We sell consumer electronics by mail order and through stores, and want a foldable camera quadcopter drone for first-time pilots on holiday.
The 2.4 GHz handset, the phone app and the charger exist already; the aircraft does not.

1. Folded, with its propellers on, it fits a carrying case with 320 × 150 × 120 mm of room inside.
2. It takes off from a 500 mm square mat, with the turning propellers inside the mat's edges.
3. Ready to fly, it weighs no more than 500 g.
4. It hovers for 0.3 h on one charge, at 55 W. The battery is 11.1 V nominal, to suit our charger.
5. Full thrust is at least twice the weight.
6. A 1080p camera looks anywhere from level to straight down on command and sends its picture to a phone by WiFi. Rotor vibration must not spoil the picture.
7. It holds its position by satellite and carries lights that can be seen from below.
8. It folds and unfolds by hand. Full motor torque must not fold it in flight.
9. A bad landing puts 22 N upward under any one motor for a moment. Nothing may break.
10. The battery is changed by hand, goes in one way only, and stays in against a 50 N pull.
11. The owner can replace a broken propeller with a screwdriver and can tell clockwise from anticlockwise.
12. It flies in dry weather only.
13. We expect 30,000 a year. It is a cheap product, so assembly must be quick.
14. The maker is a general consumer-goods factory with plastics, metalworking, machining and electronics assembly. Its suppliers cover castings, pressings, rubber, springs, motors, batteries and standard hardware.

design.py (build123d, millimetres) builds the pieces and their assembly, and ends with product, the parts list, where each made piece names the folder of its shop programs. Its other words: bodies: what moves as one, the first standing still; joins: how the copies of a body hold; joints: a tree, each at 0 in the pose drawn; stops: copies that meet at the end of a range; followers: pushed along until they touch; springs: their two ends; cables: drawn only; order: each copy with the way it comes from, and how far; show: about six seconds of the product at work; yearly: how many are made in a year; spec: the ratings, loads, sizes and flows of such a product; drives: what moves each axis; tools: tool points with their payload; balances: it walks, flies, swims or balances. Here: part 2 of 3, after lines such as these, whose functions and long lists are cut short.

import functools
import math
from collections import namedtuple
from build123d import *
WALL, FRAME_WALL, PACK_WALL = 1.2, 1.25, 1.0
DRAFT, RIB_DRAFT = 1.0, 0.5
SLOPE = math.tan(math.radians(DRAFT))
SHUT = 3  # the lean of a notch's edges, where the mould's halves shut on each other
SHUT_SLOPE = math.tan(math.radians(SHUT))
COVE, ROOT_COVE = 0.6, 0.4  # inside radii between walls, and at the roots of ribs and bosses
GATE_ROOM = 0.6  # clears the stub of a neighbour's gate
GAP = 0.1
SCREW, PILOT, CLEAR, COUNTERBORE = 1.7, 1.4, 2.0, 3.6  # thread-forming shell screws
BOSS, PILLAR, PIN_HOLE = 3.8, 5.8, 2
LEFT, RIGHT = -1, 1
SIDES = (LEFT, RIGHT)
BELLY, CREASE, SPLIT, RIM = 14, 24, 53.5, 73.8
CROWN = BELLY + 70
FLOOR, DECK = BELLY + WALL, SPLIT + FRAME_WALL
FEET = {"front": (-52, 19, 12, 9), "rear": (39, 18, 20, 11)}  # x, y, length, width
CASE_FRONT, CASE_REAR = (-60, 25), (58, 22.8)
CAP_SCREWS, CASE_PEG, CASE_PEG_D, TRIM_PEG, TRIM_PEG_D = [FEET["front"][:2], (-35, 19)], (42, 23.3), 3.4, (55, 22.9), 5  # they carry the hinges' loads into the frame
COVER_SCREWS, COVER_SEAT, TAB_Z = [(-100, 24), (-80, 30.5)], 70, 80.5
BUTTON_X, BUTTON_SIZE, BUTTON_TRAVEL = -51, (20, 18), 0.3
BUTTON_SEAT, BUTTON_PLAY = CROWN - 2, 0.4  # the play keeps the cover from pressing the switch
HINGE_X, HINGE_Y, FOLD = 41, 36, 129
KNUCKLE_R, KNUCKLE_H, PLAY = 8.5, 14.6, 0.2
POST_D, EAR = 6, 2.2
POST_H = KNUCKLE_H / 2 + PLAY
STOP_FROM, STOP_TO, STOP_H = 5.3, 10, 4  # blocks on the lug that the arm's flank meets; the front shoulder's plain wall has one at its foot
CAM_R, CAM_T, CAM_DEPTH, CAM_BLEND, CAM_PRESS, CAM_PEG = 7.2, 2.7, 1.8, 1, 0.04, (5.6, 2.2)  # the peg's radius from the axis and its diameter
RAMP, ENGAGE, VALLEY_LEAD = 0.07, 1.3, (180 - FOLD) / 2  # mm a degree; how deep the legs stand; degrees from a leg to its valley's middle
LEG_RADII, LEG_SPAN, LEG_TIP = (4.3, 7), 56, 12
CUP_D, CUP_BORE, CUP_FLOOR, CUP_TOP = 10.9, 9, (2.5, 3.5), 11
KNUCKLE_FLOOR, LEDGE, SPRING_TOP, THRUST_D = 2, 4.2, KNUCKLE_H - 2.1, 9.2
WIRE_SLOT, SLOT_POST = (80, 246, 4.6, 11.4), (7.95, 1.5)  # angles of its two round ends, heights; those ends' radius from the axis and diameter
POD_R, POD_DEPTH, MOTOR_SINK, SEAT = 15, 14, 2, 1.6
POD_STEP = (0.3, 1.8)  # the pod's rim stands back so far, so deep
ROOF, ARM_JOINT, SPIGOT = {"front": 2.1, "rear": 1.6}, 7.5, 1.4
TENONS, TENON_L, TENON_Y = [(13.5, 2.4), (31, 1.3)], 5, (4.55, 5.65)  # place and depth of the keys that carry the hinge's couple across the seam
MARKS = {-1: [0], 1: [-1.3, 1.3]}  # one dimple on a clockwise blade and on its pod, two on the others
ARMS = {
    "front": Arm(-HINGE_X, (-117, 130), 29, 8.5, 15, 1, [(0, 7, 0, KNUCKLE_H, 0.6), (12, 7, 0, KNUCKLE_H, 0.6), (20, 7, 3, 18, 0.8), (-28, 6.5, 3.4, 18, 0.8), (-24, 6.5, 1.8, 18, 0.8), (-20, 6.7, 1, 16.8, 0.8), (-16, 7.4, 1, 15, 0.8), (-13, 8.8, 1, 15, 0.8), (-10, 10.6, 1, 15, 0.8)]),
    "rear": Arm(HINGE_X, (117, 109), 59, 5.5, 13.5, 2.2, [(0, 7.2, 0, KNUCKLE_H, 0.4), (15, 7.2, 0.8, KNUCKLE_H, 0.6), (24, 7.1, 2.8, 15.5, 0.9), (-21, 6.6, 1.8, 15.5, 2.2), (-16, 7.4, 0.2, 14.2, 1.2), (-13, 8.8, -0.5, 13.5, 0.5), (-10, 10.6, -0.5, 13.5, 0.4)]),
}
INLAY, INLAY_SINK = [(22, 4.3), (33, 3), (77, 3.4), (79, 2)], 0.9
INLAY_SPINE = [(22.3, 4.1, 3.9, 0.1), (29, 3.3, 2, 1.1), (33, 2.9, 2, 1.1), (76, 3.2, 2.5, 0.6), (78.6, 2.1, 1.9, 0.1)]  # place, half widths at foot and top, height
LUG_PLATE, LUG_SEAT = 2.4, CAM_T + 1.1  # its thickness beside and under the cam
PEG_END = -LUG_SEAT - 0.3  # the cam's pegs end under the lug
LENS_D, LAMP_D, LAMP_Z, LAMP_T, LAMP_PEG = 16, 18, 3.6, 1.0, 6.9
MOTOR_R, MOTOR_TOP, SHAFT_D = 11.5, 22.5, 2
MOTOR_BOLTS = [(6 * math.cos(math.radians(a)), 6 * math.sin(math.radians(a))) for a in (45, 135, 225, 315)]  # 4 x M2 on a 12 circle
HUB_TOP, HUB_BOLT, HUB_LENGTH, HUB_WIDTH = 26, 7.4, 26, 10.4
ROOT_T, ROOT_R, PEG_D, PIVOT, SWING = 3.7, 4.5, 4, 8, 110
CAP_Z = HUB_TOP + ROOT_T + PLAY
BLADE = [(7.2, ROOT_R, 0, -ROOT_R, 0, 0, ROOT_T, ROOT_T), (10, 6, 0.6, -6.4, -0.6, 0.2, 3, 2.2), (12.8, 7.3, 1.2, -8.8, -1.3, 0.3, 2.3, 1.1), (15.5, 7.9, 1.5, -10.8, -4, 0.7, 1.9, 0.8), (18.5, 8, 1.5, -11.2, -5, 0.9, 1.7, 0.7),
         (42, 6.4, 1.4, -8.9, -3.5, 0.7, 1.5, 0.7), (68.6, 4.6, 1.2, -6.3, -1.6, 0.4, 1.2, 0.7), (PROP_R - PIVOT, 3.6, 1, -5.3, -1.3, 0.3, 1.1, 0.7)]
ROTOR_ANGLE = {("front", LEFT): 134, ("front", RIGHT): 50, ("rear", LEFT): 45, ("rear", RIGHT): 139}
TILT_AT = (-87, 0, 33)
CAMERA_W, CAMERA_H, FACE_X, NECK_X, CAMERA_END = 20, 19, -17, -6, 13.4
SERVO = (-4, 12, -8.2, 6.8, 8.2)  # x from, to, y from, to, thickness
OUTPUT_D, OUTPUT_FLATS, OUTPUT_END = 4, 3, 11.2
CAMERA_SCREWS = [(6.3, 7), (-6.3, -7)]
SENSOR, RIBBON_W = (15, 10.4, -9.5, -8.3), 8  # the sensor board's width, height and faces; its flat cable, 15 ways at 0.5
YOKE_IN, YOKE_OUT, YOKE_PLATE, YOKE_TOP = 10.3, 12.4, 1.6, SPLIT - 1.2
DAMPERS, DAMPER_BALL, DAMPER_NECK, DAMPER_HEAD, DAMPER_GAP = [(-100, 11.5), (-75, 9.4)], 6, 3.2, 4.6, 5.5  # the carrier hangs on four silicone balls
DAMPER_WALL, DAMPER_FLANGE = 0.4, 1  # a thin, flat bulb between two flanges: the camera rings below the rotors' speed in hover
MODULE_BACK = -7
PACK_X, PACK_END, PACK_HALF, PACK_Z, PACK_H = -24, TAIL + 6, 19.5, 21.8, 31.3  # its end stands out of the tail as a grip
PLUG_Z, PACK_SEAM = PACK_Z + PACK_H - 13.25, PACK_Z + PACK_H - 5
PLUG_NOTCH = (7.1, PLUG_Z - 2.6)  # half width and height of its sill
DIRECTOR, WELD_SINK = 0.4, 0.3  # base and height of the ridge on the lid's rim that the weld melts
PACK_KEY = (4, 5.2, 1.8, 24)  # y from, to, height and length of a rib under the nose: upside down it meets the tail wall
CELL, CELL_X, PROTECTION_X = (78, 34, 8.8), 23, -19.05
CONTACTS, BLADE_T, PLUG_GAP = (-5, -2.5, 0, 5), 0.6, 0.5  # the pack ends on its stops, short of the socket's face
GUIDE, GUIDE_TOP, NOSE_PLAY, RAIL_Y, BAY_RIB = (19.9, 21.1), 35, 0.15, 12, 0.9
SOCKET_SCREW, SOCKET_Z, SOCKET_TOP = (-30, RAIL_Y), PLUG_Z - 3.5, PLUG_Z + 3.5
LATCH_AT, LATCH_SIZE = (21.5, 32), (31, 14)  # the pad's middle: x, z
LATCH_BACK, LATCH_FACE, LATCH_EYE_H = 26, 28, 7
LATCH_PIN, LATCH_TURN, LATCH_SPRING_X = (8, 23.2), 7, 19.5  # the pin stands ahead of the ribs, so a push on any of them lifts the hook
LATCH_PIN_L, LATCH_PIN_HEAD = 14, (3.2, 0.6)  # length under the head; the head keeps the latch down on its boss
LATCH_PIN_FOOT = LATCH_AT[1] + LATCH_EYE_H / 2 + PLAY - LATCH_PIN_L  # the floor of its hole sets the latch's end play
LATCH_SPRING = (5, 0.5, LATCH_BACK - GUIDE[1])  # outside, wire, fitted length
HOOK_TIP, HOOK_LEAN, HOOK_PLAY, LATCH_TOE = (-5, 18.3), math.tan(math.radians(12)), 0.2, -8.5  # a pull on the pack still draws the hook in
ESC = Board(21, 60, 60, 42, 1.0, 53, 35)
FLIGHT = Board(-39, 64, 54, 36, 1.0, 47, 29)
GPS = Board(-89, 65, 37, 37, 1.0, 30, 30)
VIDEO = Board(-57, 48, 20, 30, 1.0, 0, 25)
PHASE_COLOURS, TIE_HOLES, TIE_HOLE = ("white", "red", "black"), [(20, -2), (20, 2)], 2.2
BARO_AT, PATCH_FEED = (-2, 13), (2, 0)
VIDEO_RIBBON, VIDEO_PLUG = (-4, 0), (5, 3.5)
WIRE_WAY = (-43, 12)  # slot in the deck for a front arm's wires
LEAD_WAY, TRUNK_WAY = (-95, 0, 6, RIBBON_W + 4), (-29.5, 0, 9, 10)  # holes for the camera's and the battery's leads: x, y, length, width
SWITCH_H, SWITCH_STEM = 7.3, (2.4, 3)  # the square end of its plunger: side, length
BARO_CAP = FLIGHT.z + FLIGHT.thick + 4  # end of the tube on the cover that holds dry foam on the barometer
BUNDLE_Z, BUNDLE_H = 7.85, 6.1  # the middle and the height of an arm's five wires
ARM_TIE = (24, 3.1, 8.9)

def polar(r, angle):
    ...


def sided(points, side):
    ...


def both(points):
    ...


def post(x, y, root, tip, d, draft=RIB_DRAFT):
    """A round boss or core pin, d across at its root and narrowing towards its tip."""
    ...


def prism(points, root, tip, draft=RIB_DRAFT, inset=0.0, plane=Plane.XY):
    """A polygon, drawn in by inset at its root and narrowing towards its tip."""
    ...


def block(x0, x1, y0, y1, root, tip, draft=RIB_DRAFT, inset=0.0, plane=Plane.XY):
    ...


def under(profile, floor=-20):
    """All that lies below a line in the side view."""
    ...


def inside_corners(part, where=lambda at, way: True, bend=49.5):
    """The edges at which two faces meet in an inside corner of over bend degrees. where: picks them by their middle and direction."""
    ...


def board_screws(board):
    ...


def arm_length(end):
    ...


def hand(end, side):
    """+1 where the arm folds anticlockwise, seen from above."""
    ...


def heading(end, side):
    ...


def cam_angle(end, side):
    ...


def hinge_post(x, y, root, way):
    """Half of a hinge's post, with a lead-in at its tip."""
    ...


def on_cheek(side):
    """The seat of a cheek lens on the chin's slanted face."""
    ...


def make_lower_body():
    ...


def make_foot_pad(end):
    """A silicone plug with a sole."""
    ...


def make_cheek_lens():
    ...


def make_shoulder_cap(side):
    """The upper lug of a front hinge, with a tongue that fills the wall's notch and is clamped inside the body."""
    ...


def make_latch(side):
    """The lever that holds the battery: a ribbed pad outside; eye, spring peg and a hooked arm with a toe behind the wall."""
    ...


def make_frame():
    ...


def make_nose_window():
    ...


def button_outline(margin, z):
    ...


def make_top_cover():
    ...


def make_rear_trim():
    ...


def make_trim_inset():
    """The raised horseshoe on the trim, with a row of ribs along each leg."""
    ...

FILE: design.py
def make_button():
    seat = BUTTON_SEAT - BUTTON_PLAY
    with BuildPart() as button:
        add(Solid.make_loft([button_outline(m, z) for m, z in ((0, seat), (-0.05, CROWN + 0.1), (-0.8, CROWN + 0.7), (-2.6, CROWN + 1.2), (-5.5, CROWN + 1.5))], ruled=True))
        add(Solid.extrude(Face(button_outline(1.2, seat - WALL)), (0, 0, WALL)))
        add(Solid.make_loft([button_outline(-1.2, seat - WALL), button_outline(-1.3, CROWN - 0.3)]), mode=Mode.SUBTRACT)
        # a square tube that is pressed on the switch's plunger
        foot, grip = FLIGHT.z + FLIGHT.thick + SWITCH_H - SWITCH_STEM[1], SWITCH_STEM[0] / 2 - 0.01
        add(block(BUTTON_X - grip, BUTTON_X + grip, -grip, grip, foot, CROWN, -RIB_DRAFT, -1.1))
        add(block(BUTTON_X - grip, BUTTON_X + grip, -grip, grip, foot, CROWN - 0.3), mode=Mode.SUBTRACT)
    return button.part


# ---------------------------------------------------------------- arms


def arm_screws(end):
    return [19, (arm_length(end) - 13) / 2, arm_length(end) - 32]


@functools.cache
def arm_half(end, up, inset):
    """The beam with knuckle and pod, above (1) or below (-1) the seam; with an inset, the room in it."""
    arm, length = ARMS[end], arm_length(end)
    base, pod_in = arm.seam - up * bool(inset), (MOTOR_SINK + SEAT) * inset / WALL
    roof = (ROOF[end] if up > 0 else WALL) * inset / WALL
    pod = arm.pod_top - pod_in if up > 0 else arm.pod_top - POD_DEPTH + inset
    knuckle = KNUCKLE_H - roof if up > 0 else inset
    sections = []
    for s, half, bottom, top, edge in arm.rows:
        far = top - roof if up > 0 else bottom + inset
        if up > 0 and inset and -16 <= s < 0:
            far = pod
        wide, high = (edge, edge * arm.chamfer) if up > 0 else (0.7, 0.7)
        w = half - inset + SLOPE * bool(inset)
        lean = w - SLOPE * abs(far - up * high - base)
        right = [(w, base), (lean, far - up * high), (lean - wide, far)]
        section = Wire.make_polygon([(s % length, y, z) for y, z in right + [(-y, z) for y, z in right[::-1]]])
        sections.append(section.fillet_2d(COVE, section.vertices().group_by(Axis.Z)[-1 if up > 0 else 0]) if inset == WALL else section)
    with BuildPart() as half_arm:
        add(Solid.make_loft(sections, ruled=True))
        for x, r, far, edge in ((0, KNUCKLE_R, knuckle, 0.4), (length, POD_R, pod, 1)):
            if r == POD_R and up > 0 and not inset:
                add(post(x, 0, base, far - POD_STEP[1], 2 * r, DRAFT))
                r -= POD_STEP[0]
            drum = post(x, 0, base, far, 2 * (r - inset), DRAFT)
            add(drum.fillet(COVE if inset else edge, [drum.edges().sort_by(Axis.Z)[-1 if up > 0 else 0]]))
    return half_arm.part


def ring_sectors(inner, outer, span, root, tip, draft=0.0):
    """Two opposite parts of a ring, on the y axis."""
    with BuildPart() as sectors:
        with BuildSketch(Plane.XY.offset(root)):
            with PolarLocations(0, 2, start_angle=90):
                Polygon((0, 0), polar(2 * outer, -span / 2), (3 * outer, 0), polar(2 * outer, span / 2), align=None)
            Circle(outer, mode=Mode.INTERSECT)
            Circle(inner, mode=Mode.SUBTRACT)
        extrude(amount=tip - root, taper=draft)
    return sectors.part


def ramps(rows, top):
    """Two opposite lobes on the y axis, whose undersides wind round the hinge. rows: angle from a lobe's middle and height, for its one half."""
    rows = [(-angle, z) for angle, z in rows[::-1]] + rows
    section = lambda angle, z: Wire.make_polygon([(*polar(r, angle), h) for r, h in ((3.5, z), (9, z), (9, top), (3.5, top))])
    return [Solid.make_loft([section(middle + angle, z) for angle, z in rows], ruled=True) for middle in (90, 270)]


def radial_edges(part, z):
    return [edge for edge in part.edges() if all(abs(v.Z - z) < 0.001 for v in edge.vertices()) and (edge @ 0 - edge @ 1).cross(edge @ 0).Z ** 2 < 0.001 and not edge.is_closed]


def make_hinge_cam():
    """The lower half of the hinge's post on a disc with two valleys; two pegs clock it in the lug."""
    brink = VALLEY_LEAD + LEG_TIP / 2 + ENGAGE / RAMP
    valleys = ramps([(brink - CAM_DEPTH / RAMP, -CAM_DEPTH), (brink + 4, 4 * RAMP)], 1)
    with BuildPart() as cam:
        Cylinder(CAM_R, CAM_T, align=(Align.CENTER, Align.CENTER, Align.MAX))
        Hole(LEG_RADII[0] - 2 * PLAY)
        add(valleys, mode=Mode.SUBTRACT)
        fillet(radial_edges(cam, 0), CAM_BLEND)
        Cylinder(LEG_RADII[0] - PLAY, CAM_T, align=(Align.CENTER, Align.CENTER, Align.MAX))
        add(hinge_post(0, 0, 0, 1))
        for side in SIDES:
            peg = post(CAM_PEG[0] * side, 0, -CAM_T, PEG_END, CAM_PEG[1], 0)
            add(peg.chamfer(0.3, None, [peg.edges().sort_by(Axis.Z)[0]]))
        add(post(0, 0, POST_H, -CAM_T, 2.2, -RIB_DRAFT), mode=Mode.SUBTRACT)
    return cam.part


def make_cam_follower():
    """A cup that keeps the wires off the spring, on two legs that slide in the knuckle's floor."""
    tip, reach = -PLAY - ENGAGE, LEG_SPAN / 2 + 2
    with BuildPart() as follower:
        add(ramps([(LEG_TIP / 2, tip), (reach, tip + (reach - LEG_TIP / 2) * RAMP)], CUP_FLOOR[1]))
        add(ring_sectors(*LEG_RADII, LEG_SPAN, tip - 1, CUP_TOP), mode=Mode.INTERSECT)
        fillet(radial_edges(follower, tip), CAM_BLEND)
        add(post(0, 0, CUP_FLOOR[0], CUP_TOP, CUP_D))
        add([post(0, 0, CUP_FLOOR[1], CUP_TOP, CUP_BORE, -RIB_DRAFT), post(0, 0, tip, CUP_TOP, POST_D + 0.4, 0)], mode=Mode.SUBTRACT)
    return follower.part


def slot_posts(end, turn, up):
    """The wire slot's two round ends."""
    far = WIRE_SLOT[3] + 0.5 if up > 0 else WIRE_SLOT[2] - 0.5
    return [post(*polar(SLOT_POST[0], turn * angle), ARMS[end].seam, far, SLOT_POST[1], -RIB_DRAFT) & arm_half(end, up, 0) for angle in WIRE_SLOT[:2]]


def tenons(seam, play=0.0):
    """The arm's keys; with play, their notches in the undercover."""
    return [block(s - TENON_L / 2 - play, s + TENON_L / 2 + play, (TENON_Y[0] - 10 * play) * side, (TENON_Y[1] + 2 * play) * side, seam, seam - depth - 3 * play) for s, depth in TENONS for side in SIDES]


def dimples(x, z, sense_of_spin):
    return [post(x, y, z, z + 0.25, 1.5, 20) for y in MARKS[sense_of_spin]]


def motor_recess(end):
    return post(arm_length(end), 0, ARMS[end].pod_top - MOTOR_SINK, ARMS[end].pod_top + 1, 2 * MOTOR_R + 1, -DRAFT)


def wire_slot(turn, root=WIRE_SLOT[2], tip=WIRE_SLOT[3], draft=0.0):
    a, b = WIRE_SLOT[:2]
    outer = [polar(12, turn * (a + (b - a) * k / 4)) for k in range(5)]
    inner = [polar(6.3, turn * (b - (b - a) * k / 4)) for k in range(5)]
    return prism(outer + inner, root, tip, draft)


def inlay_outline():
    return INLAY + sided(INLAY[::-1], LEFT)


def inlay_gate():
    """The inlay is gated from below, over the arm's middle boss."""
    return arm_screws("front")[1]


def make_arm(end, turn):
    arm, length = ARMS[end], arm_length(end)
    seat, lamp, top = arm.pod_top - MOTOR_SINK, arm.pod_top - POD_DEPTH + LAMP_Z, max(row[3] for row in arm.rows)
    with BuildPart() as inner:
        add(post(0, 0, SPRING_TOP, KNUCKLE_H, CUP_BORE, 0))  # the spring's seat
        for k, s in enumerate(arm_screws(end)):  # bosses with gussets, but none where the cable tie sits
            foot = ARM_JOINT + SPIGOT + PLAY
            add(post(s, 0, ARM_JOINT, top, BOSS, -RIB_DRAFT))
            add(block(s - 7, s + (7 if k else 0), -0.5, 0.5, foot, top, -RIB_DRAFT) - under([(s - 7.5, top), (s - 2.2, foot), (s + 2.2, foot), (s + 7.5, top)]))
        add([block(s - TENON_L / 2, s + TENON_L / 2, TENON_Y[0] * side, 8 * side, arm.seam, top, -RIB_DRAFT) for s, _ in TENONS for side in SIDES])
        add([key.chamfer(0.3, None, key.edges().group_by(Axis.Z)[0].filter_by(Axis.Y)) for key in tenons(arm.seam)])
        for side in SIDES:  # posts that key the lamp board and hold it down
            add(post(length, LAMP_PEG * side, lamp + LAMP_T, seat, 2.3, -RIB_DRAFT))
            add(post(length, LAMP_PEG * side, lamp + LAMP_T, lamp + GAP, 1.25, 5))
        add(arm_half(end, 1, WALL / 2) + block(0.1, length + 5, -9, 9, 2, arm.seam, 0), mode=Mode.INTERSECT)
    with BuildPart() as shell:
        add(arm_half(end, 1, 0))
        add(arm_half(end, 1, WALL), mode=Mode.SUBTRACT)
        add(wire_slot(turn), mode=Mode.SUBTRACT)
        add([inner.part, *slot_posts(end, turn, 1)])
        add(post(0, 0, KNUCKLE_H - 0.5, KNUCKLE_H + PLAY - 0.02, THRUST_D, 0))  # the ring that the spring holds against the cap
        add(post(0, 0, KNUCKLE_H + PLAY, arm.seam, POST_D + PLAY, -RIB_DRAFT), mode=Mode.SUBTRACT)
        add([post(s, 0, ARM_JOINT, ARM_JOINT + 5.4, PILOT) for s in arm_screws(end)], mode=Mode.SUBTRACT)
        add(motor_recess(end), mode=Mode.SUBTRACT)
        # motor seat: clip hole, screw holes and the leads' slot
        add([post(length + x, y, seat + 1, seat - SEAT - 0.5, d, 0) for x, y, d in [(0, 0, 5.5), *[(*p, 2.2) for p in MOTOR_BOLTS]]], mode=Mode.SUBTRACT)
        add(block(length - 11, length - 7.4, -2.6, 2.6, seat + 1, seat - SEAT - 0.5), mode=Mode.SUBTRACT)
        if end == "front":
            add(prism(inlay_outline(), top - INLAY_SINK, top + 1, -DRAFT, -GAP), mode=Mode.SUBTRACT)
            add(post(inlay_gate(), 0, top - INLAY_SINK, top - INLAY_SINK - GATE_ROOM, 2.8, 10), mode=Mode.SUBTRACT)
        else:
            add(prism([(26, -3.6), (73, -3), (73, 3), (26, 3.6)], top - 0.4, top + 1, -30), mode=Mode.SUBTRACT)
    return shell.part


def arm_counterbores(end):
    return [post(s, 0, ARM_JOINT - 1.3, -1, COUNTERBORE, -RIB_DRAFT) for s in arm_screws(end)]


def make_undercover(end, turn):
    arm, length = ARMS[end], arm_length(end)
    bottom = arm.pod_top - POD_DEPTH
    with BuildPart() as inner:
        add(post(0, 0, LEDGE, 0, 2 * (KNUCKLE_R - WALL) + GAP, -RIB_DRAFT))  # guides the follower's legs
        add(block(STOP_TO - 1.4, STOP_TO - 0.2, -8, 8, STOP_H, 0, -RIB_DRAFT))  # takes the stops' push
        add([block(STOP_TO - 1, 36, TENON_Y[0] * side, 8 * side, arm.seam, 0, -RIB_DRAFT) for side in SIDES])  # doubles the walls at the root
        add([post(s, 0, ARM_JOINT + SPIGOT, 0, PILLAR, -RIB_DRAFT) for s in arm_screws(end)])
        add(arm_half(end, -1, WALL / 2) + block(10, length, -4, 4, arm.seam, 10, 0), mode=Mode.INTERSECT)
    with BuildPart() as cover:
        add(arm_half(end, -1, 0))
        add(arm_half(end, -1, WALL), mode=Mode.SUBTRACT)
        add(wire_slot(turn), mode=Mode.SUBTRACT)
        add([inner.part, *slot_posts(end, turn, -1)])
        fillet(inside_corners(cover.part, lambda at, way: STOP_TO < at.X < 36 and TENON_Y[0] - 0.2 < abs(at.Y) < TENON_Y[0] + GAP and abs(way.X) > 0.5), ROOT_COVE)
        add([post(0, 0, 0, arm.seam, POST_D + PLAY, -RIB_DRAFT), post(0, 0, KNUCKLE_FLOOR, LEDGE, CUP_D + 2 * PLAY, -RIB_DRAFT)], mode=Mode.SUBTRACT)
        add(ring_sectors(LEG_RADII[0] - GAP, LEG_RADII[1] + GAP, LEG_SPAN + 2, 0, LEDGE, -RIB_DRAFT), mode=Mode.SUBTRACT)
        add(block(-CUP_D / 2 - GATE_ROOM, CUP_D / 2 + GATE_ROOM, -1.4, 1.4, KNUCKLE_FLOOR, LEDGE, -RIB_DRAFT), mode=Mode.SUBTRACT)  # for the follower's gate, either way round
        add(tenons(arm.seam, 0.05) + dimples(length + 11, bottom, -turn), mode=Mode.SUBTRACT)
        add(arm_counterbores(end), mode=Mode.SUBTRACT)
        add([post(s, 0, z, 10, d, 0) for s in arm_screws(end) for z, d in ((0, CLEAR), (ARM_JOINT, BOSS + 0.15))], mode=Mode.SUBTRACT)
        add(post(length, 0, bottom - 1, bottom + 2, LENS_D + 0.2, 0), mode=Mode.SUBTRACT)
    return cover.part


def make_arm_inlay():
    with BuildPart() as inlay:
        top = INLAY_SINK + 0.1
        add(prism(inlay_outline(), 0, top, DRAFT))
        add(Solid.make_loft([Wire.make_polygon([(s, -foot, top), (s, foot, top), (s, ridge, top + h), (s, -ridge, top + h)]) for s, foot, ridge, h in INLAY_SPINE], ruled=True))
    return inlay.part


def make_pod_lens():
    """A cup that carries the lamp board."""
    r, seat = LENS_D / 2, LAMP_D / 2 + GAP
    with BuildPart() as lens:
        with BuildSketch(Plane.XZ):
            Polygon((0, 0), (r - 0.3, 0), (r, 0.3), (r, WALL), (seat + 1.1, WALL), (seat + 1, LAMP_Z + 0.8), (seat + 0.02, LAMP_Z + 0.8), (seat, LAMP_Z), (seat - 0.8, LAMP_Z), (seat - 0.85, 2.3), (r - 1.1, 2.3), (r - 1.15, 1.1), (0, 1.1), align=None)
        revolve(axis=Axis.Z)
    return lens.part


# ---------------------------------------------------------------- motor (bought) and propeller


def make_motor_base():
    with BuildPart() as base:
        with BuildSketch(Plane.XZ):
            Polygon((2.5, 0), (MOTOR_R, 0), (MOTOR_R, 3), (3.5, 3), (3.5, 15), (2.5, 15), (2.5, 12.5), (1.8, 12.5), (1.8, 3.5), (2.5, 3.5), align=None)
        revolve(axis=Axis.Z)
        add([post(x, y, 0, 3, 2, 0) for x, y in MOTOR_BOLTS], mode=Mode.SUBTRACT)
        add(block(-10.6, -7.4, -2.4, 2.4, 0, 3, 0), mode=Mode.SUBTRACT)
    return base.part


def make_motor_stator():
    with BuildPart() as stator:
        with BuildSketch(Plane.XY.offset(7)):
            Circle(9)
            Circle(8.3, mode=Mode.SUBTRACT)
            with PolarLocations(8.6, 12, start_angle=15):
                Rectangle(2, 0.9, mode=Mode.SUBTRACT)
            with PolarLocations(6.4, 12):
                Rectangle(4.2, 1.2)
            Circle(4.6)
            Circle(3.5, mode=Mode.SUBTRACT)
        extrude(amount=6)
    return stator.part


def make_motor_winding():
    with BuildPart() as winding:
        with BuildSketch(Plane.YZ.offset(5.2)):
            with Locations((0, 10)):
                RectangleRounded(2.6, 8.6, 1.1)
                Rectangle(1.2, 6, mode=Mode.SUBTRACT)
        coil = extrude(amount=2.8, mode=Mode.PRIVATE)
        with PolarLocations(0, 12):
            add(coil)
        with Locations((0, 0, 5.9)):
            Cylinder(6.4, 0.9)
            Cylinder(5, 0.9, mode=Mode.SUBTRACT)
    return winding.part


def make_motor_bearing():
    with BuildPart() as bearing:
        Cylinder(2.5, 2.5, align=(Align.CENTER, Align.CENTER, Align.MIN))
        Hole(SHAFT_D / 2 + 0.01)
    return bearing.part


def make_motor_bell():
    with BuildPart() as bell:
        with BuildSketch(Plane.XZ):
            Polygon((0, 0.2), (1.9, 0.2), (1.9, 0.9), (1, 0.9), (1, 15.1), (2.6, 15.1), (3, 19.5), (8.6, 19.5), (10.3, 15.4), (10.6, 13.5), (10.6, 3.4), (MOTOR_R, 3.4), (MOTOR_R, 11.8), (11.3, 12), (MOTOR_R, 12.2),
                    (MOTOR_R, 16), (11.2, 16.3), (MOTOR_R, 16.6), (11.2, 18), (9.4, MOTOR_TOP), (1, MOTOR_TOP), (1, CAP_Z), (0, CAP_Z), align=None)
        revolve(axis=Axis.Z)
        with BuildSketch(Plane.XY.offset(17.6)):
            with PolarLocations(0, 4, start_angle=45):
                Polygon((4.4, -0.9), (12, -7), (12, 7), (4.4, 0.9), align=None)
        extrude(amount=6, mode=Mode.SUBTRACT)
        with BuildSketch(Plane.XY.offset(6.5)):  # fourteen magnets
            with PolarLocations(10, 14):
                Rectangle(1.5, 3.4)
        extrude(amount=6.8)
        add([post(0, HUB_BOLT * side, MOTOR_TOP, 19, 2, 0) for side in SIDES], mode=Mode.SUBTRACT)
    return bell.part


def hub_counterbores():
    return [post(0, HUB_BOLT * side, HUB_TOP - 1.8, HUB_TOP + 1, 4.3, 0) for side in SIDES]


def make_hub():
    with BuildPart() as hub:
        with BuildSketch(Plane.XY.offset(HUB_TOP)):
            SlotOverall(HUB_LENGTH, HUB_WIDTH)
            Ellipse(9, HUB_BOLT + 3.3)
        extrude(amount=-2.2)
        with BuildSketch(Plane.XY.offset(HUB_TOP - 2.2)):
            Ellipse(9, HUB_BOLT + 3.3)
        extrude(amount=MOTOR_TOP - HUB_TOP + 2.2)
        add([post(0, 0, MOTOR_TOP, HUB_TOP, SHAFT_D + 0.1, 0), *hub_counterbores()], mode=Mode.SUBTRACT)
        for side in SIDES:
            add(post(0, HUB_BOLT * side, MOTOR_TOP, HUB_TOP, 2.2, 0), mode=Mode.SUBTRACT)
            add([post(PIVOT * side, 0, MOTOR_TOP, z, d, 0) for z, d in ((HUB_TOP, CLEAR), (HUB_TOP - 1.7, COUNTERBORE))], mode=Mode.SUBTRACT)
    return hub.part


def make_hub_cap():
    over = math.radians(SWING - 90)
    web = PIVOT - ROOT_R / math.cos(over) - 5 * math.tan(over)
    with BuildPart() as cap:
        with BuildSketch(Plane.XY.offset(CAP_Z)):
            RectangleRounded(HUB_LENGTH, HUB_WIDTH, 4.4)
        extrude(amount=2.4)
        fillet(cap.edges().group_by(Axis.Z)[-1], 0.7)
        add(block(-web, web, -5, 5, HUB_TOP, CAP_Z, -RIB_DRAFT))
        add(post(0, 0, HUB_TOP, CAP_Z, 4.4, -RIB_DRAFT))
        add(post(0, 0, HUB_TOP, CAP_Z + 3, SHAFT_D + 0.1, 0), mode=Mode.SUBTRACT)
        for side in SIDES:
            add(post(PIVOT * side, 0, HUB_TOP, CAP_Z, PEG_D, 0))
            add(post(PIVOT * side, 0, HUB_TOP, HUB_TOP + 5, PILOT), mode=Mode.SUBTRACT)
    return cap.part


def blade_line(row, turn, face):
    """The back (1), middle (0) or face (-1) of a blade section, from the leading to the trailing edge."""
    s, lead_y, lead_z, trail_y, trail_z, camber, thick, edge = row
    return [Vector(s, lead_y * turn, lead_z + face * edge / 2), Vector(s, (lead_y + trail_y) / 2 * turn, (lead_z + trail_z) / 2 + camber + face * thick / 2), Vector(s, trail_y * turn, trail_z + face * edge / 2)]


def make_blade(turn):
    """turn: 1 for a rotor that runs anticlockwise from above."""
    sections = []
    for row in BLADE:
        back, face = blade_line(row, turn, 1), blade_line(row, turn, -1)
        sections.append(Wire([Edge.make_spline(back, parameters=[0, 0.5, 1]), Edge.make_line(back[2], face[2]), Edge.make_spline(face[::-1], parameters=[0, 0.5, 1]), Edge.make_line(face[0], back[0])]))
    with BuildPart() as blade:
        with BuildSketch():
            Circle(ROOT_R)
            Rectangle(BLADE[0][0], 2 * ROOT_R, align=(Align.MIN, Align.CENTER))
            Circle(PEG_D / 2 + GAP, mode=Mode.SUBTRACT)
        extrude(amount=ROOT_T / 2, both=True)
        add(Solid.make_loft(sections, ruled=True))
        add(dimples(6, -ROOT_T / 2, turn), mode=Mode.SUBTRACT)
    return blade.part


# ---------------------------------------------------------------- camera


def rounded_bar(width, height, radius, root, tip, draft):
    """A rounded rectangle about the camera's optical axis, narrowing towards its tip."""
    with BuildPart() as bar:
        with BuildSketch(Plane.YZ.offset(root)):
            RectangleRounded(width, height, radius)
        extrude(amount=tip - root, taper=draft)
    return bar.part


def pin_x(y, z, root, tip, d, draft=0.0):
    return post(y, z, root, tip, d, draft).moved(Location(Plane.YZ))


def pin_y(x, z, root, tip, d):
    return Solid.make_cylinder(d / 2, abs(tip - root), Plane((x, min(root, tip), z), z_dir=(0, 1, 0)))


def make_camera_head():
    with BuildPart() as head:
        add(rounded_bar(CAMERA_W, CAMERA_H, 3.6, NECK_X, FACE_X, DRAFT))
        chamfer(head.edges().group_by(Axis.X)[0], 0.7)
        add(rounded_bar(CAMERA_W - 2 * WALL, CAMERA_H - 2 * WALL, 2.4, NECK_X, FACE_X + 1.8, DRAFT), mode=Mode.SUBTRACT)
        add([pin_x(y, z, NECK_X, FACE_X + 1, 3.2, -RIB_DRAFT) for y, z in CAMERA_SCREWS])
        add([pin_x(y, z, NECK_X, NECK_X - 4.8, 1.15, RIB_DRAFT) for y, z in CAMERA_SCREWS], mode=Mode.SUBTRACT)
        # four ribs hold the sensor board level by the ends of its long edges
        width, height, _, back = SENSOR
        for i, j in ((i, j) for i in SIDES for j in SIDES):
            rib = block((width / 2 - 2.5) * i, 9.2 * i, (height / 2 + 0.06) * j, (height / 2 + 1.1) * j, back + 1, FACE_X + 1, -RIB_DRAFT, plane=Plane.YZ)
            add(rib.chamfer(0.4, None, [rib.edges().group_by(Axis.X)[-1].sort_by(Axis.Z)[0 if j > 0 else -1]]))
        # the face lies sunk in a rim, with a ring round the lens
        add(rounded_bar(CAMERA_W - 3.2, CAMERA_H - 3.2, 2.4, FACE_X, FACE_X + 0.3, 30) - pin_x(0, 0, FACE_X + 0.3, FACE_X, 13.8, 30), mode=Mode.SUBTRACT)
        add(pin_x(0, 0, FACE_X, FACE_X + 2, 10.2), mode=Mode.SUBTRACT)
        add(pin_x(0, 0, FACE_X, FACE_X + 0.7, 12.4, 58), mode=Mode.SUBTRACT)
    return head.part


def output_slot():
    with BuildPart() as slot:
        add(pin_y(0, 0, SERVO[3], 12, OUTPUT_D + 0.3))
        add(block(SERVO[3], 12, -OUTPUT_D / 2 - 0.15, OUTPUT_D / 2 + 0.15, 0, NECK_X - 1, -SHUT, plane=Plane.YZ))
    return slot.part


def servo_pocket(margin=0.0):
    return block(SERVO[2], SERVO[3], -SERVO[4] / 2, SERVO[4] / 2, SERVO[1] + margin, NECK_X - 1, -RIB_DRAFT, -0.05 - margin, Plane.YZ)


def make_camera_tail():
    """Closes the head and houses the tilt servo."""
    with BuildPart() as tail:
        add(rounded_bar(CAMERA_W, CAMERA_H, 3.6, NECK_X, NECK_X + WALL, DRAFT))
        add(rounded_bar(CAMERA_W - 0.4, SERVO[4] + 3, 1.5, NECK_X + WALL, CAMERA_END, RIB_DRAFT))
        add(servo_pocket(), mode=Mode.SUBTRACT)
        fillet(inside_corners(tail.part, lambda at, way: at.X > 0), COVE)
        add(output_slot(), mode=Mode.SUBTRACT)
        add(pin_y(0, 0, -12, SERVO[2], PIN_HOLE + PLAY), mode=Mode.SUBTRACT)
        add([pin_x(y, z, NECK_X, NECK_X + WALL, 1.6) for y, z in CAMERA_SCREWS], mode=Mode.SUBTRACT)
        add(block(-RIBBON_W / 2 - 0.6, RIBBON_W / 2 + 0.6, 5.7, CAMERA_H, NECK_X, NECK_X + WALL, plane=Plane.YZ), mode=Mode.SUBTRACT)  # open on top: the leads are laid in
    return tail.part


def yoke_groove():
    x, _, z = TILT_AT
    with BuildPart() as groove:
        add(block(x - OUTPUT_FLATS / 2, x + OUTPUT_FLATS / 2, YOKE_IN - 1, OUTPUT_END, z + 2.1, z - 8, -RIB_DRAFT, -0.03))
    return groove.part

def make_carrier():
    """The yoke that hangs on the dampers: one arm keys the servo's output, the other carries a pin."""
    x, _, z = TILT_AT
    plate, ((front, wide), (rear, _)) = YOKE_TOP - YOKE_PLATE, DAMPERS
    with BuildPart() as yoke:
        add(block(front - 3, rear + 3, -YOKE_OUT - 0.2, YOKE_OUT + 0.2, YOKE_TOP, plate))
        add(block(front - 3, front + 3, -wide - 3, wide + 3, YOKE_TOP, plate))
        add([block(x - 5.5, x + 5.5, (YOKE_IN - 0.15) * side, (YOKE_OUT + 0.15) * side, plate, z - 4.5) for side in SIDES])
        add([post(a, b, YOKE_TOP, plate, DAMPER_NECK, 0) for a, b in both(DAMPERS)], mode=Mode.SUBTRACT)
        add(yoke_groove(), mode=Mode.SUBTRACT)
        add([pin_y(x, z, -14, -9, PIN_HOLE), pin_y(x, z, 9, 14, 1.8)], mode=Mode.SUBTRACT)
        a, _, length, width = LEAD_WAY
        add([block(x0, x1, -width / 2, width / 2, plate - 1, YOKE_TOP + 1) for x0, x1 in ((a - length / 2 - 1, a + length / 2), (x + 4, rear + 4))], mode=Mode.SUBTRACT)
    return yoke.part


def make_damper():
    """A hollow ball with a flange, a neck and a barbed head at each end, from the carrier's top face."""
    neck, head, end = DAMPER_NECK / 2, DAMPER_HEAD / 2, DAMPER_GAP / 2
    bulb = end - DAMPER_FLANGE
    with BuildPart() as damper:
        with BuildSketch(Plane.XZ):
            with BuildLine(Location((0, end))):
                ThreePointArc((neck, -bulb), (DAMPER_BALL / 2, 0), (neck, bulb))
                ThreePointArc((0.9, GAP - bulb), (DAMPER_BALL / 2 - DAMPER_WALL, 0), (0.9, bulb - GAP))
                for way in (1, -1):
                    Polyline([(r, (end + h) * way) for r, h in ((neck, -DAMPER_FLANGE), (head, -DAMPER_FLANGE), (head, 0), (neck, 0), (neck, YOKE_PLATE), (head, YOKE_PLATE), (head, YOKE_PLATE + 0.3), (neck - 0.2, YOKE_PLATE + 1.2), (0.9, YOKE_PLATE + 1.2), (0.9, -DAMPER_FLANGE - GAP))])
            make_face()
        revolve(axis=Axis.Z)
    return damper.part


def make_servo_case():
    with BuildPart() as case:
        add(block(*SERVO[:4], -SERVO[4] / 2, SERVO[4] / 2, 0))
        fillet(case.edges(), COVE + GAP)
        add(pin_y(0, 0, SERVO[3] - 3, SERVO[3], OUTPUT_D + 0.06), mode=Mode.SUBTRACT)
    return case.part


def make_servo_output():
    with BuildPart() as output:
        add(pin_y(0, 0, SERVO[3] - 3, OUTPUT_END + 0.03, OUTPUT_D))
        add([block(OUTPUT_FLATS / 2 * side, 3 * side, YOKE_IN - 0.4, 12, -3, 3, 0) for side in SIDES], mode=Mode.SUBTRACT)
        add(pin_y(0, 0, OUTPUT_END - 4.5, 12, 1.6), mode=Mode.SUBTRACT)
    return output.part


def make_camera_module():
    with BuildPart() as module:
        add(pin_x(0, 0, FACE_X + 0.5, FACE_X + 1.8, 10))
        width, height, front, back = SENSOR
        add(pin_x(0, 0, FACE_X + 1.8, front, 11.4))
        add(block(-width / 2, width / 2, -height / 2, height / 2, front, back, 0, plane=Plane.YZ))
        add(block(-5, 5, -3, 3, back, MODULE_BACK, 0, plane=Plane.YZ))
        add(pin_x(0, 0, FACE_X + 0.5, FACE_X + 1, 8, 50), mode=Mode.SUBTRACT)
    return module.part


# ---------------------------------------------------------------- battery


def pack_plan():
    half = [(PACK_X, PACK_HALF - 2), (PACK_X + 2, PACK_HALF), (PACK_END - 1.1, PACK_HALF), (PACK_END, PACK_HALF - 1.1)]  # the rear bevels leave room for the fillets at the tray's floor
    return half + sided(half[::-1], LEFT)


@functools.cache
def pack_half(up, inset):
    """The battery case above (1) or below (-1) its weld; with an inset, the room in it."""
    with BuildPart() as half:
        add(prism(pack_plan(), PACK_SEAM - up * bool(inset), PACK_Z + PACK_H - inset if up > 0 else PACK_Z + inset, RIB_DRAFT, inset))
        if up < 0:
            x, y = HOOK_TIP[0] - HOOK_PLAY, HOOK_TIP[1]  # grooves for the latches' hooks
            groove = [(x, y - 0.05), (x + 4, y - 0.05), (x + 4, 22), (x - (22 - y) * HOOK_LEAN, 22)]
            add([prism(sided(groove, side), LATCH_AT[1] + LATCH_EYE_H / 2 + 0.3 + inset, PACK_Z - 1, -RIB_DRAFT, -inset) for side in SIDES], mode=Mode.SUBTRACT)
    return half.part


def plug_notch():
    return block(PACK_X - 1, PACK_X + 2, -PLUG_NOTCH[0], PLUG_NOTCH[0], PLUG_NOTCH[1], PACK_SEAM, -SHUT)


def make_battery_tray():
    floor, (y0, y1, key_height, key_length) = PACK_Z + PACK_WALL - 0.2, PACK_KEY
    with BuildPart() as tray:
        add(pack_half(-1, 0))
        add(grip_ribs(-18))
        add(pack_half(-1, PACK_WALL), mode=Mode.SUBTRACT)
        add(plug_notch(), mode=Mode.SUBTRACT)
        for x in (PROTECTION_X + 0.2, CELL_X + CELL[0] / 2 + 0.55):  # ribs at the cells' ends
            add([block(x, x + 0.9, 10 * side, (PACK_HALF - 0.7) * side, PLUG_Z + 3, floor, -RIB_DRAFT) for side in SIDES])
        fillet(inside_corners(tray.part, lambda at, way: at.Z < floor + 0.5 or abs(way.Z) > 0.5 and abs(at.Y) < PACK_HALF - 0.8 and abs(at.X - HOOK_TIP[0]) > 0.5, 40), PACK_WALL / 2)
        add(block(PACK_X + 0.5, PACK_X + key_length, y0, y1, PACK_Z, PACK_Z - key_height))
    return tray.part


def grip_ribs(height):
    return [block(x - 0.6, x + 0.6, -PACK_HALF - 0.8, PACK_HALF + 0.8, PACK_SEAM, PACK_SEAM + height) for x in (PACK_END - 4.2, PACK_END - 1.8)]


def make_battery_lid():
    roof, inside, end = PACK_Z + PACK_H - PACK_WALL + 0.2, PACK_HALF - PACK_WALL, PACK_END - PACK_WALL
    ridge = lambda way: prism(pack_plan(), PACK_SEAM, PACK_SEAM - WELD_SINK, 30 * way, (PACK_WALL - way * DIRECTOR) / 2)
    with BuildPart() as half:
        add(pack_half(1, 0))
        add(grip_ribs(4))
        add(pack_half(1, PACK_WALL), mode=Mode.SUBTRACT)
        fillet(inside_corners(half.part, lambda at, way: abs(at.Z - roof + 0.2) < GAP), PACK_WALL / 2)
        add(ridge(1) - ridge(-1) - plug_notch())  # the energy director
        tongue, heights = PLUG_NOTCH[0] + (PACK_SEAM - PLUG_NOTCH[1]) * SHUT_SLOPE - GAP, (PACK_SEAM + 0.2, PLUG_Z + 2.6)  # closes the notch over the plug
        add(block(PACK_X + 0.03, PACK_X + PACK_WALL + 0.03, -10, 10, *heights) & block(PACK_X - 2, PACK_X + 3, -tongue, tongue, *heights, SHUT))
        for side in SIDES:  # tongues that locate the lid for welding
            for x0, x1, y in ((PACK_X + 2.6, -16.8, inside - 1.1), (end - 1.4, end - 0.45, 11)):
                add(block(x0, x1, y * side, (inside - (0.15 if x0 < 0 else 0.6)) * side, PACK_SEAM - 1.5, roof, -RIB_DRAFT))
                add(block(x0, x1 + 0.8 * (x0 > 0), (y + 0.3) * side, (inside + 0.3 - 0.6 * (x0 > 0)) * side, PACK_SEAM + 0.2, roof, -RIB_DRAFT))
    return half.part


def make_cell():
    with BuildPart() as cell:
        Box(*CELL, align=(Align.CENTER, Align.CENTER, Align.MIN))
        fillet(cell.edges().filter_by(Axis.X), 2)
    return cell.part


def make_battery_plug():
    """The pack's connector on its protection board."""
    with BuildPart() as plug:
        add(block(PACK_X, PACK_X + 3.8, -7, 7, PLUG_Z - 2.5, PLUG_Z + 2.5, 0))
        add(block(PACK_X + PACK_WALL + 0.15, PACK_X + 3.8, -9, 9, PLUG_Z - 4, PLUG_Z + 4, 0))
        for half, foot in ((9, 0), (14, COVE)):  # its lower corners clear the roots of the tray's ribs
            add(block(PACK_X + 3.8, PROTECTION_X, -half, half, PACK_Z + PACK_WALL + foot, PACK_Z + PACK_H - PACK_WALL - GAP, 0))
        for y in CONTACTS:  # slots with a funnel
            add([block(y - BLADE_T / 2, y + BLADE_T / 2, PLUG_Z - 1.6, PLUG_Z + 1.6, PACK_X + 0.7, x, flare, plane=Plane.YZ) for x, flare in ((PACK_X + 3.6, 0), (PACK_X, -35))], mode=Mode.SUBTRACT)
    return plug.part


def make_battery_socket():
    x, y = SOCKET_SCREW
    with BuildPart() as socket:
        add(block(x - 3.5, PACK_X - PLUG_GAP, -8, 8, SOCKET_Z, SOCKET_TOP, 0))
        add(block(x - 2.6, x + 2.6, -y - 2.6, y + 2.6, SOCKET_Z, SOCKET_Z + 1.5, 0))
        for b in CONTACTS:  # blades with a pointed end
            add([block(b - BLADE_T / 2, b + BLADE_T / 2, PLUG_Z - 1.4, PLUG_Z + 1.4, PACK_X + 2.7, end, taper, plane=Plane.YZ) for end, taper in ((PACK_X - PLUG_GAP, 0), (PACK_X + 3.3, 20))])
        add([post(x, y * side, SOCKET_Z, SOCKET_Z + 2, CLEAR, 0) for side in SIDES], mode=Mode.SUBTRACT)
    return socket.part


# ---------------------------------------------------------------- boards and small parts


def make_board(board):
    with BuildPart() as card:
        with BuildSketch():
            RectangleRounded(board.length, board.width, 2)
            with Locations([(x - board.x, y) for x, y in board_screws(board)]):
                Circle(CLEAR / 2, mode=Mode.SUBTRACT)
            if board is ESC:
                with Locations(TIE_HOLES):
                    Circle(TIE_HOLE / 2, mode=Mode.SUBTRACT)
        extrude(amount=board.thick)
    return card.part


def make_lamp_board():
    with BuildPart() as card:
        with BuildSketch():
            Circle(LAMP_D / 2)
            with GridLocations(0, 2 * LAMP_PEG, 1, 2):
                Circle(0.7, mode=Mode.SUBTRACT)
        extrude(amount=LAMP_T)
    return card.part


def make_video_module():
    """Its shield faces the belly's vents, its two sockets the deck's window."""
    with BuildPart() as module:
        add(make_board(VIDEO))
        add(block(-8.5, 8.5, -9, 9, 0, -2.4, 0))
        for (x, y), half, height in ((VIDEO_RIBBON, RIBBON_W / 2 + 1.5, 1.6), (VIDEO_PLUG, 3, 3)):
            add(block(x - 1.5, x + 1.5, y - half, y + half, VIDEO.thick, VIDEO.thick + height, 0))
    return module.part


def make_slab(length, width, thick):
    with BuildPart() as slab:
        with BuildSketch():
            RectangleRounded(length, width, 1)
        extrude(amount=thick)
    return slab.part


def make_switch_body():
    with BuildPart() as body:
        add(block(-3, 3, -3, 3, 0, 3.4, 0))
        add([post(0, 0, 3.4, 3, 3.6, 0), post(0, 0, 3, 2.3 - BUTTON_TRAVEL, 4.4, 0)], mode=Mode.SUBTRACT)
    return body.part


def make_switch_plunger():
    with BuildPart() as plunger:
        half, shoulder = SWITCH_STEM[0] / 2, SWITCH_H - SWITCH_STEM[1]
        add([post(0, 0, 2.3, 3, 4.3, 0), post(0, 0, 3, shoulder, 3.5, 0), block(-half, half, -half, half, shoulder, SWITCH_H, 0)])
        chamfer(plunger.edges().group_by(Axis.Z)[-1], 0.3)
    return plunger.part


def make_spring(outer, wire, length):
    with BuildPart() as spring:
        Cylinder(outer / 2, length, align=(Align.CENTER, Align.CENTER, Align.MIN))
        Hole(outer / 2 - wire)
    return spring.part


def make_screw(d, length, tapping=True):
    head, high, tip = (1.9 * d, 0.83 * d, 0.8 * d) if tapping else (2 * d, 0.8 * d, 0.12 * d)
    with BuildPart() as screw:
        with BuildSketch(Plane.XZ):
            Polygon((0, -length), (0.1 * d if tapping else 0.38 * d, -length), (d / 2, tip - length), (d / 2, 0), (head / 2, 0), (head / 2, 0.55 * high), (0.32 * head, high), (0, high), align=None)
        revolve(axis=Axis.Z)
        with BuildSketch(Plane.XY.offset(high)):
            Rectangle(0.55 * head, 0.22 * d)
            Rectangle(0.22 * d, 0.55 * head)
        extrude(amount=-0.5 * high, mode=Mode.SUBTRACT)
    return screw.part


def make_pin(length, knurl, head=None):
    """A steel pin with a straight knurl at its foot. head: diameter and height of a flat head."""
    with BuildPart() as pin:
        Cylinder(PIN_HOLE / 2, length, align=(Align.CENTER, Align.CENTER, Align.MIN))
        if head:
            add(post(0, 0, length, length + head[1], head[0], 0))
        rims = pin.edges().filter_by(GeomType.CIRCLE).sort_by(Axis.Z)
        chamfer([rims[0], rims[-1]], 0.2)
        with BuildSketch(Plane.XY.offset(0.3)):
            with PolarLocations(PIN_HOLE / 2 - 0.09, 12):
                RegularPolygon(0.14, 4)
        extrude(amount=knurl)
    return pin.part


def make_tie(length, width):
    """A cable tie drawn tight round so much room, with its head at one side."""
    with BuildPart() as tie:
        with BuildSketch():
            RectangleRounded(length + 1.4, width + 1.4, 1.3)
            RectangleRounded(length, width, 0.6, mode=Mode.SUBTRACT)
        extrude(amount=0.9, both=True)
        with Locations((length / 2 - 2.2, width / 2 + 1.7, 0)):
            Box(3, 3, 3)
    return tie.part


# ---------------------------------------------------------------- where things stand

CORNERS = [("front", LEFT), ("front", RIGHT), ("rear", LEFT), ("rear", RIGHT)]
DETENT_SPRING = (8.7, 1.1, SPRING_TOP - CUP_FLOOR[1])  # outside, wire, fitted length
CAMERA_FOAM, CELL_FOAM, BARO_FOAM = (9, 5, 4), (60, 26, 4), (6, 6, 4)  # as cut; each is squeezed by a quarter
UPSIDE_DOWN = Rot(180, 0, 0)


def at_arm(end, side):
    return Location((ARMS[end].hinge_x, HINGE_Y * side, ARMS[end].z), (0, 0, heading(end, side)))


def at_pod(end, side):
    return at_arm(end, side) * Pos(arm_length(end), 0, ARMS[end].pod_top - POD_DEPTH)


def at_motor(end, side):
    return at_pod(end, side) * Pos(0, 0, POD_DEPTH - MOTOR_SINK)


def at_rotor(end, side):
    return Location(at_motor(end, side).position, (0, 0, ROTOR_ANGLE[end, side]))


def at_blade(end, side, k):
    return at_rotor(end, side) * Rot(0, 0, 180 * k) * Pos(PIVOT, 0, HUB_TOP + (PLAY + ROOT_T) / 2)


def at_cam(end, side):
    return Location((ARMS[end].hinge_x, HINGE_Y * side, ARMS[end].z - PLAY), (0, 0, cam_angle(end, side)))


def at_ties():
    """Strain relief: behind each arm's first boss, and on the deck over the front arms' slots, which their heads can't pass."""
    along, across, height = ARM_TIE
    in_arms = [at_arm(*c) * Location(Plane((along, across * hand(*c), height), x_dir=(0, 0, 1), z_dir=(hand(*c), 0, 0))) for c in CORNERS]
    return in_arms + [Location(Plane((x, y, DECK + 1.5), x_dir=(0, 1, 0), z_dir=(0, 0, 1))) for x, y in both([WIRE_WAY])]


def at_harness_tie():
    """It draws both rear arms' wires down on the motor controller board."""
    return Location(Plane((ESC.x + TIE_HOLES[0][0], 0, ESC.z + (ESC.thick + BUNDLE_H) / 2), x_dir=(0, 0, 1), z_dir=(1, 0, 0)))


def spin(end, side):
    """+1 where the rotor runs anticlockwise, seen from above."""
    return -hand(end, side)


def on_board(board, x=0, y=0):
    return Pos(board.x + x, y, board.z + board.thick)


def point(place, *offset):
    return [round(v, 3) for v in (place * Pos(*offset) if offset else place).position]


if __name__ == "__main__":
    camera = Pos(*TILT_AT)
    shell_screw, board_screw, case_screw = make_screw(SCREW, 6), make_screw(SCREW, 5), make_screw(SCREW, 8)
    hinge_screw, camera_screw = make_screw(2, 18), make_screw(1.4, 5)
    motor_screw, servo_screw = make_screw(2, 4, False), make_screw(1.6, 5, False)
    motor_base, stator, winding, bearing, bell = make_motor_base(), make_motor_stator(), make_motor_winding(), make_motor_bearing(), make_motor_bell()
    hub, hub_cap, blades = make_hub(), make_hub_cap(), {turn: make_blade(turn) for turn in (1, -1)}
    pod_lens, lamp_board, inlay, cheek_lens = make_pod_lens(), make_lamp_board(), make_arm_inlay(), make_cheek_lens()
    hinge_cam, cam_follower, damper = make_hinge_cam(), make_cam_follower(), make_damper()
    detent_spring, latch_spring = make_spring(*DETENT_SPRING), make_spring(*LATCH_SPRING)
    front_pad, rear_pad, cell, latch_pin = make_foot_pad("front"), make_foot_pad("rear"), make_cell(), make_pin(LATCH_PIN_L, 5, LATCH_PIN_HEAD)
    tie = make_tie(BUNDLE_H, 1.4)
    cap_z = ARMS["front"].z + KNUCKLE_H + PLAY
    assembly = Compound(children=[
        Location() * make_lower_body(),  # Lower body-1
        Location() * make_frame(),  # Frame-1
        Location() * make_top_cover(),  # Top cover-1
        Location() * make_rear_trim(),  # Rear trim-1
        Location() * make_trim_inset(),  # Trim inset-1
        Location() * make_button(),  # Button-1
        Location() * make_nose_window(),  # Nose window-1
        *[Location(on_cheek(side)) * cheek_lens for side in SIDES],  # Cheek lens
        *[Pos(x, y) * front_pad for x, y in both([FEET["front"][:2]])],  # Front foot pad
        *[Pos(x, y) * rear_pad for x, y in both([FEET["rear"][:2]])],  # Rear foot pad
        Location() * make_shoulder_cap(LEFT),  # Left shoulder cap-1
        Location() * make_shoulder_cap(RIGHT),  # Right shoulder cap-1
        Location() * make_latch(LEFT),  # Left latch-1
        Location() * make_latch(RIGHT),  # Right latch-1
        *[Pos(x, y, LATCH_PIN_FOOT) * latch_pin for x, y in both([LATCH_PIN])],  # Latch pin
        *[Location((LATCH_SPRING_X, GUIDE[1] * side, LATCH_AT[1]), (-90 * side, 0, 0)) * latch_spring for side in SIDES],  # Latch spring
        at_arm("front", LEFT) * make_arm("front", 1),  # Front left arm-1
        at_arm("front", RIGHT) * make_arm("front", -1),  # Front right arm-1
        at_arm("rear", LEFT) * make_arm("rear", -1),  # Rear left arm-1
        at_arm("rear", RIGHT) * make_arm("rear", 1),  # Rear right arm-1
        at_arm("front", LEFT) * make_undercover("front", 1),  # Front left undercover-1
        at_arm("front", RIGHT) * make_undercover("front", -1),  # Front right undercover-1
        at_arm("rear", LEFT) * make_undercover("rear", -1),  # Rear left undercover-1
        at_arm("rear", RIGHT) * make_undercover("rear", 1),  # Rear right undercover-1
        *[at_arm("front", side) * Pos(0, 0, ARMS["front"].rows[2][3] - INLAY_SINK) * inlay for side in SIDES],  # Arm inlay
        *[at_arm(*c) * Pos(s, 0, ARM_JOINT - 1.3) * UPSIDE_DOWN * shell_screw for c in CORNERS for s in arm_screws(c[0])],  # Arm screw
        *[place * tie for place in at_ties()],  # Cable tie
        at_harness_tie() * make_tie(ESC.thick + BUNDLE_H, 3.1),  # Harness tie-1
        *[at_pod(*c) * pod_lens for c in CORNERS],  # Pod lens
        *[at_pod(*c) * Pos(0, 0, LAMP_Z + LAMP_T) * UPSIDE_DOWN * lamp_board for c in CORNERS],  # Lamp board
        *[at_cam(*c) * hinge_cam for c in CORNERS],  # Hinge cam
        *[at_arm(*c) * cam_follower for c in CORNERS],  # Cam follower
        *[at_arm(*c) * Pos(0, 0, CUP_FLOOR[1]) * detent_spring for c in CORNERS],  # Detent spring
        *[at_cam(*c) * Pos(0, 0, -LUG_SEAT) * UPSIDE_DOWN * hinge_screw for c in CORNERS],  # Hinge screw
        *[at_motor(*c) * motor_base for c in CORNERS],  # Motor base
        *[at_motor(*c) * stator for c in CORNERS],  # Motor stator
        *[at_motor(*c) * winding for c in CORNERS],  # Motor winding
        *[at_motor(*c) * Pos(0, 0, z) * bearing for c in CORNERS for z in (1, 12.5)],  # Motor bearing
        *[at_rotor(*c) * bell for c in CORNERS],  # Motor bell
        *[at_motor(*c) * Pos(x, y, -SEAT) * UPSIDE_DOWN * motor_screw for c in CORNERS for x, y in MOTOR_BOLTS],  # Motor screw
        *[at_rotor(*c) * hub for c in CORNERS],  # Hub
        *[at_rotor(*c) * hub_cap for c in CORNERS],  # Hub cap
        *[at_blade(*c, k) * blades[-1] for c in CORNERS if spin(*c) < 0 for k in (0, 1)],  # Clockwise blade
        *[at_blade(*c, k) * blades[1] for c in CORNERS if spin(*c) > 0 for k in (0, 1)],  # Anticlockwise blade
        *[at_rotor(*c) * Pos(PIVOT * side, 0, HUB_TOP - 1.7) * UPSIDE_DOWN * shell_screw for c in CORNERS for side in SIDES],  # Blade screw
        *[at_rotor(*c) * Pos(0, HUB_BOLT * side, HUB_TOP - 1.8) * motor_screw for c in CORNERS for side in SIDES],  # Hub screw
        Location() * make_carrier(),  # Camera carrier-1
        camera * make_camera_head(),  # Camera head-1
        camera * make_camera_tail(),  # Camera tail-1
        camera * make_camera_module(),  # Camera module-1
        camera * Location(Plane.YZ.offset(MODULE_BACK)) * make_slab(*CAMERA_FOAM),  # Camera foam-1
        camera * make_servo_case(),  # Servo case-1
        camera * make_servo_output(),  # Servo output-1
        *[camera * Location((NECK_X + WALL, y, z), (0, 90, 0)) * camera_screw for y, z in CAMERA_SCREWS],  # Camera screw
        camera * Location((0, YOKE_OUT, 0), (-90, 0, 0)) * servo_screw,  # Servo screw-1
        camera * Location((0, -YOKE_OUT, 0), (-90, 0, 0)) * make_pin(4, 1.7),  # Camera pin-1
        *[Pos(x, y, YOKE_TOP) * damper for x, y in both(DAMPERS)],  # Camera damper
        Location() * make_battery_tray(),  # Battery tray-1
        Pos(0, 0, WELD_SINK) * make_battery_lid(),  # Battery lid-1
        *[Pos(CELL_X, 0, PACK_Z + PACK_WALL + k * CELL[2]) * cell for k in range(3)],  # Cell
        Pos(CELL_X, 0, PACK_Z + PACK_WALL + 3 * CELL[2]) * make_slab(*CELL_FOAM),  # Cell foam-1
        Location() * make_battery_plug(),  # Protection board-1
        Location() * make_battery_socket(),  # Battery socket-1
        *[Pos(x, y, SOCKET_Z + 1.5) * shell_screw for x, y in both([SOCKET_SCREW])],  # Socket screw
        Pos(ESC.x, 0, ESC.z) * make_board(ESC),  # Motor controller board-1
        Pos(FLIGHT.x, 0, FLIGHT.z) * make_board(FLIGHT),  # Flight board-1
        Pos(GPS.x, 0, GPS.z + GPS.thick) * UPSIDE_DOWN * make_board(GPS),  # GPS board-1
        on_board(GPS) * make_slab(25, 25, 4),  # GPS antenna-1
        on_board(FLIGHT, BUTTON_X - FLIGHT.x) * make_switch_body(),  # Switch body-1
        on_board(FLIGHT, BUTTON_X - FLIGHT.x) * make_switch_plunger(),  # Switch plunger-1
        Pos(FLIGHT.x + BARO_AT[0], BARO_AT[1], BARO_CAP - BARO_FOAM[2]) * make_slab(*BARO_FOAM),  # Barometer foam-1
        Pos(VIDEO.x, 0, VIDEO.z) * make_video_module(),  # Video module-1
        *[Pos(x, y, FLIGHT.z + FLIGHT.thick) * board_screw for x, y in board_screws(FLIGHT)],  # Board screw
        *[Pos(x, y, VIDEO.z) * UPSIDE_DOWN * board_screw for x, y in board_screws(VIDEO)],  # Video screw
        *[Pos(x, y, SPLIT - 1.5) * UPSIDE_DOWN * shell_screw for x, y in both([CASE_FRONT, CASE_REAR])],  # Case screw
        *[Pos(x, y, cap_z - 1.5) * UPSIDE_DOWN * case_screw for x, y in both(CAP_SCREWS)],  # Shoulder screw
        *[Pos(x, y, COVER_SEAT - 1.5) * UPSIDE_DOWN * shell_screw for x, y in both(COVER_SCREWS)],  # Cover screw
    ])


def names(piece, numbers):
    return [f"{piece}-{k}" for k in numbers]


def title(end, side):
    return f"{end} {'left' if side == LEFT else 'right'}"


GREY, BLACK, SMOKE = "#4c4e58 plastic", "#101012 plastic", "#2b2b30 plastic"
MOTOR = "brushless outrunner motor 1806 1400 rpm/V 11.1 V 6 A"
SERVO_NAME = "micro servo 2 g 5 V 0.04 N m"
SWITCH = "tactile switch 6x6x7.3 with square plunger 12 V 50 mA"
MOULDED = {
    "Lower body": ("ABS", GREY), "Frame": ("ABS", GREY), "Top cover": ("ABS", "#fafafa plastic"), "Rear trim": ("PC/ABS", BLACK), "Trim inset": ("ABS", "#66666a plastic"),
    "Button": ("ABS", "#d4d4d8 plastic"), "Nose window": ("PC", "#57545c plastic"), "Cheek lens": ("PC", SMOKE), "Front foot pad": ("silicone", "dark grey rubber"), "Rear foot pad": ("silicone", "dark grey rubber"),
    "Left shoulder cap": ("PC/ABS", BLACK), "Right shoulder cap": ("PC/ABS", BLACK), "Left latch": ("acetal (POM)", "#45464e plastic"), "Right latch": ("acetal (POM)", "#45464e plastic"),
    **{f"{title(*c).capitalize()} {part}": ("ABS", GREY) for part in ("arm", "undercover") for c in CORNERS},
    "Hinge cam": ("PA6-GF30", "#1c1c1e plastic"), "Cam follower": ("acetal (POM)", "#1c1c1e plastic"),
    "Arm inlay": ("PC", "#62646e plastic"), "Pod lens": ("PC", "clear"), "Hub": ("PA6-GF30", "#1c1c1e plastic"), "Hub cap": ("PA6-GF30", "#1c1c1e plastic"),
    "Clockwise blade": ("PA6-GF30", "#161618 plastic"), "Anticlockwise blade": ("PA6-GF30", "#161618 plastic"),
    "Camera carrier": ("ABS", GREY), "Camera head": ("ABS", "#505054 plastic"), "Camera tail": ("ABS", "#505054 plastic"), "Battery tray": ("ABS", GREY), "Battery lid": ("ABS", GREY),
}
OTHER_MADE = {
    "Detent spring": ("spring steel", "steel"), "Latch spring": ("spring steel", "steel"), "Camera foam": ("foam", "black foam"), "Cell foam": ("foam", "black foam"), "Barometer foam": ("foam", "black foam"),
    "Motor controller board": ("FR4", "black"), "Flight board": ("FR4", "blue"), "GPS board": ("FR4", "black"), "Lamp board": ("FR4", "white"),
}
SCREWS = {"Arm screw": "TAPPING 1.7x6", "Blade screw": "TAPPING 1.7x6", "Socket screw": "TAPPING 1.7x6", "Case screw": "TAPPING 1.7x6", "Cover screw": "TAPPING 1.7x6",
          "Board screw": "TAPPING 1.7x5", "Video screw": "TAPPING 1.7x5", "Shoulder screw": "TAPPING 1.7x8", "Hinge screw": "TAPPING 2x18", "Camera screw": "TAPPING 1.4x5",
          "Motor screw": "ISO7045 M2x4", "Hub screw": "ISO7045 M2x4", "Servo screw": "ISO7045 M1.6x5"}  # the M2 screws come with a thread-locking patch


def tapped(d, pitch, start, end):
    return {"male": False, "d": d, "pitch": pitch, "from": list(start), "to": list(end)}
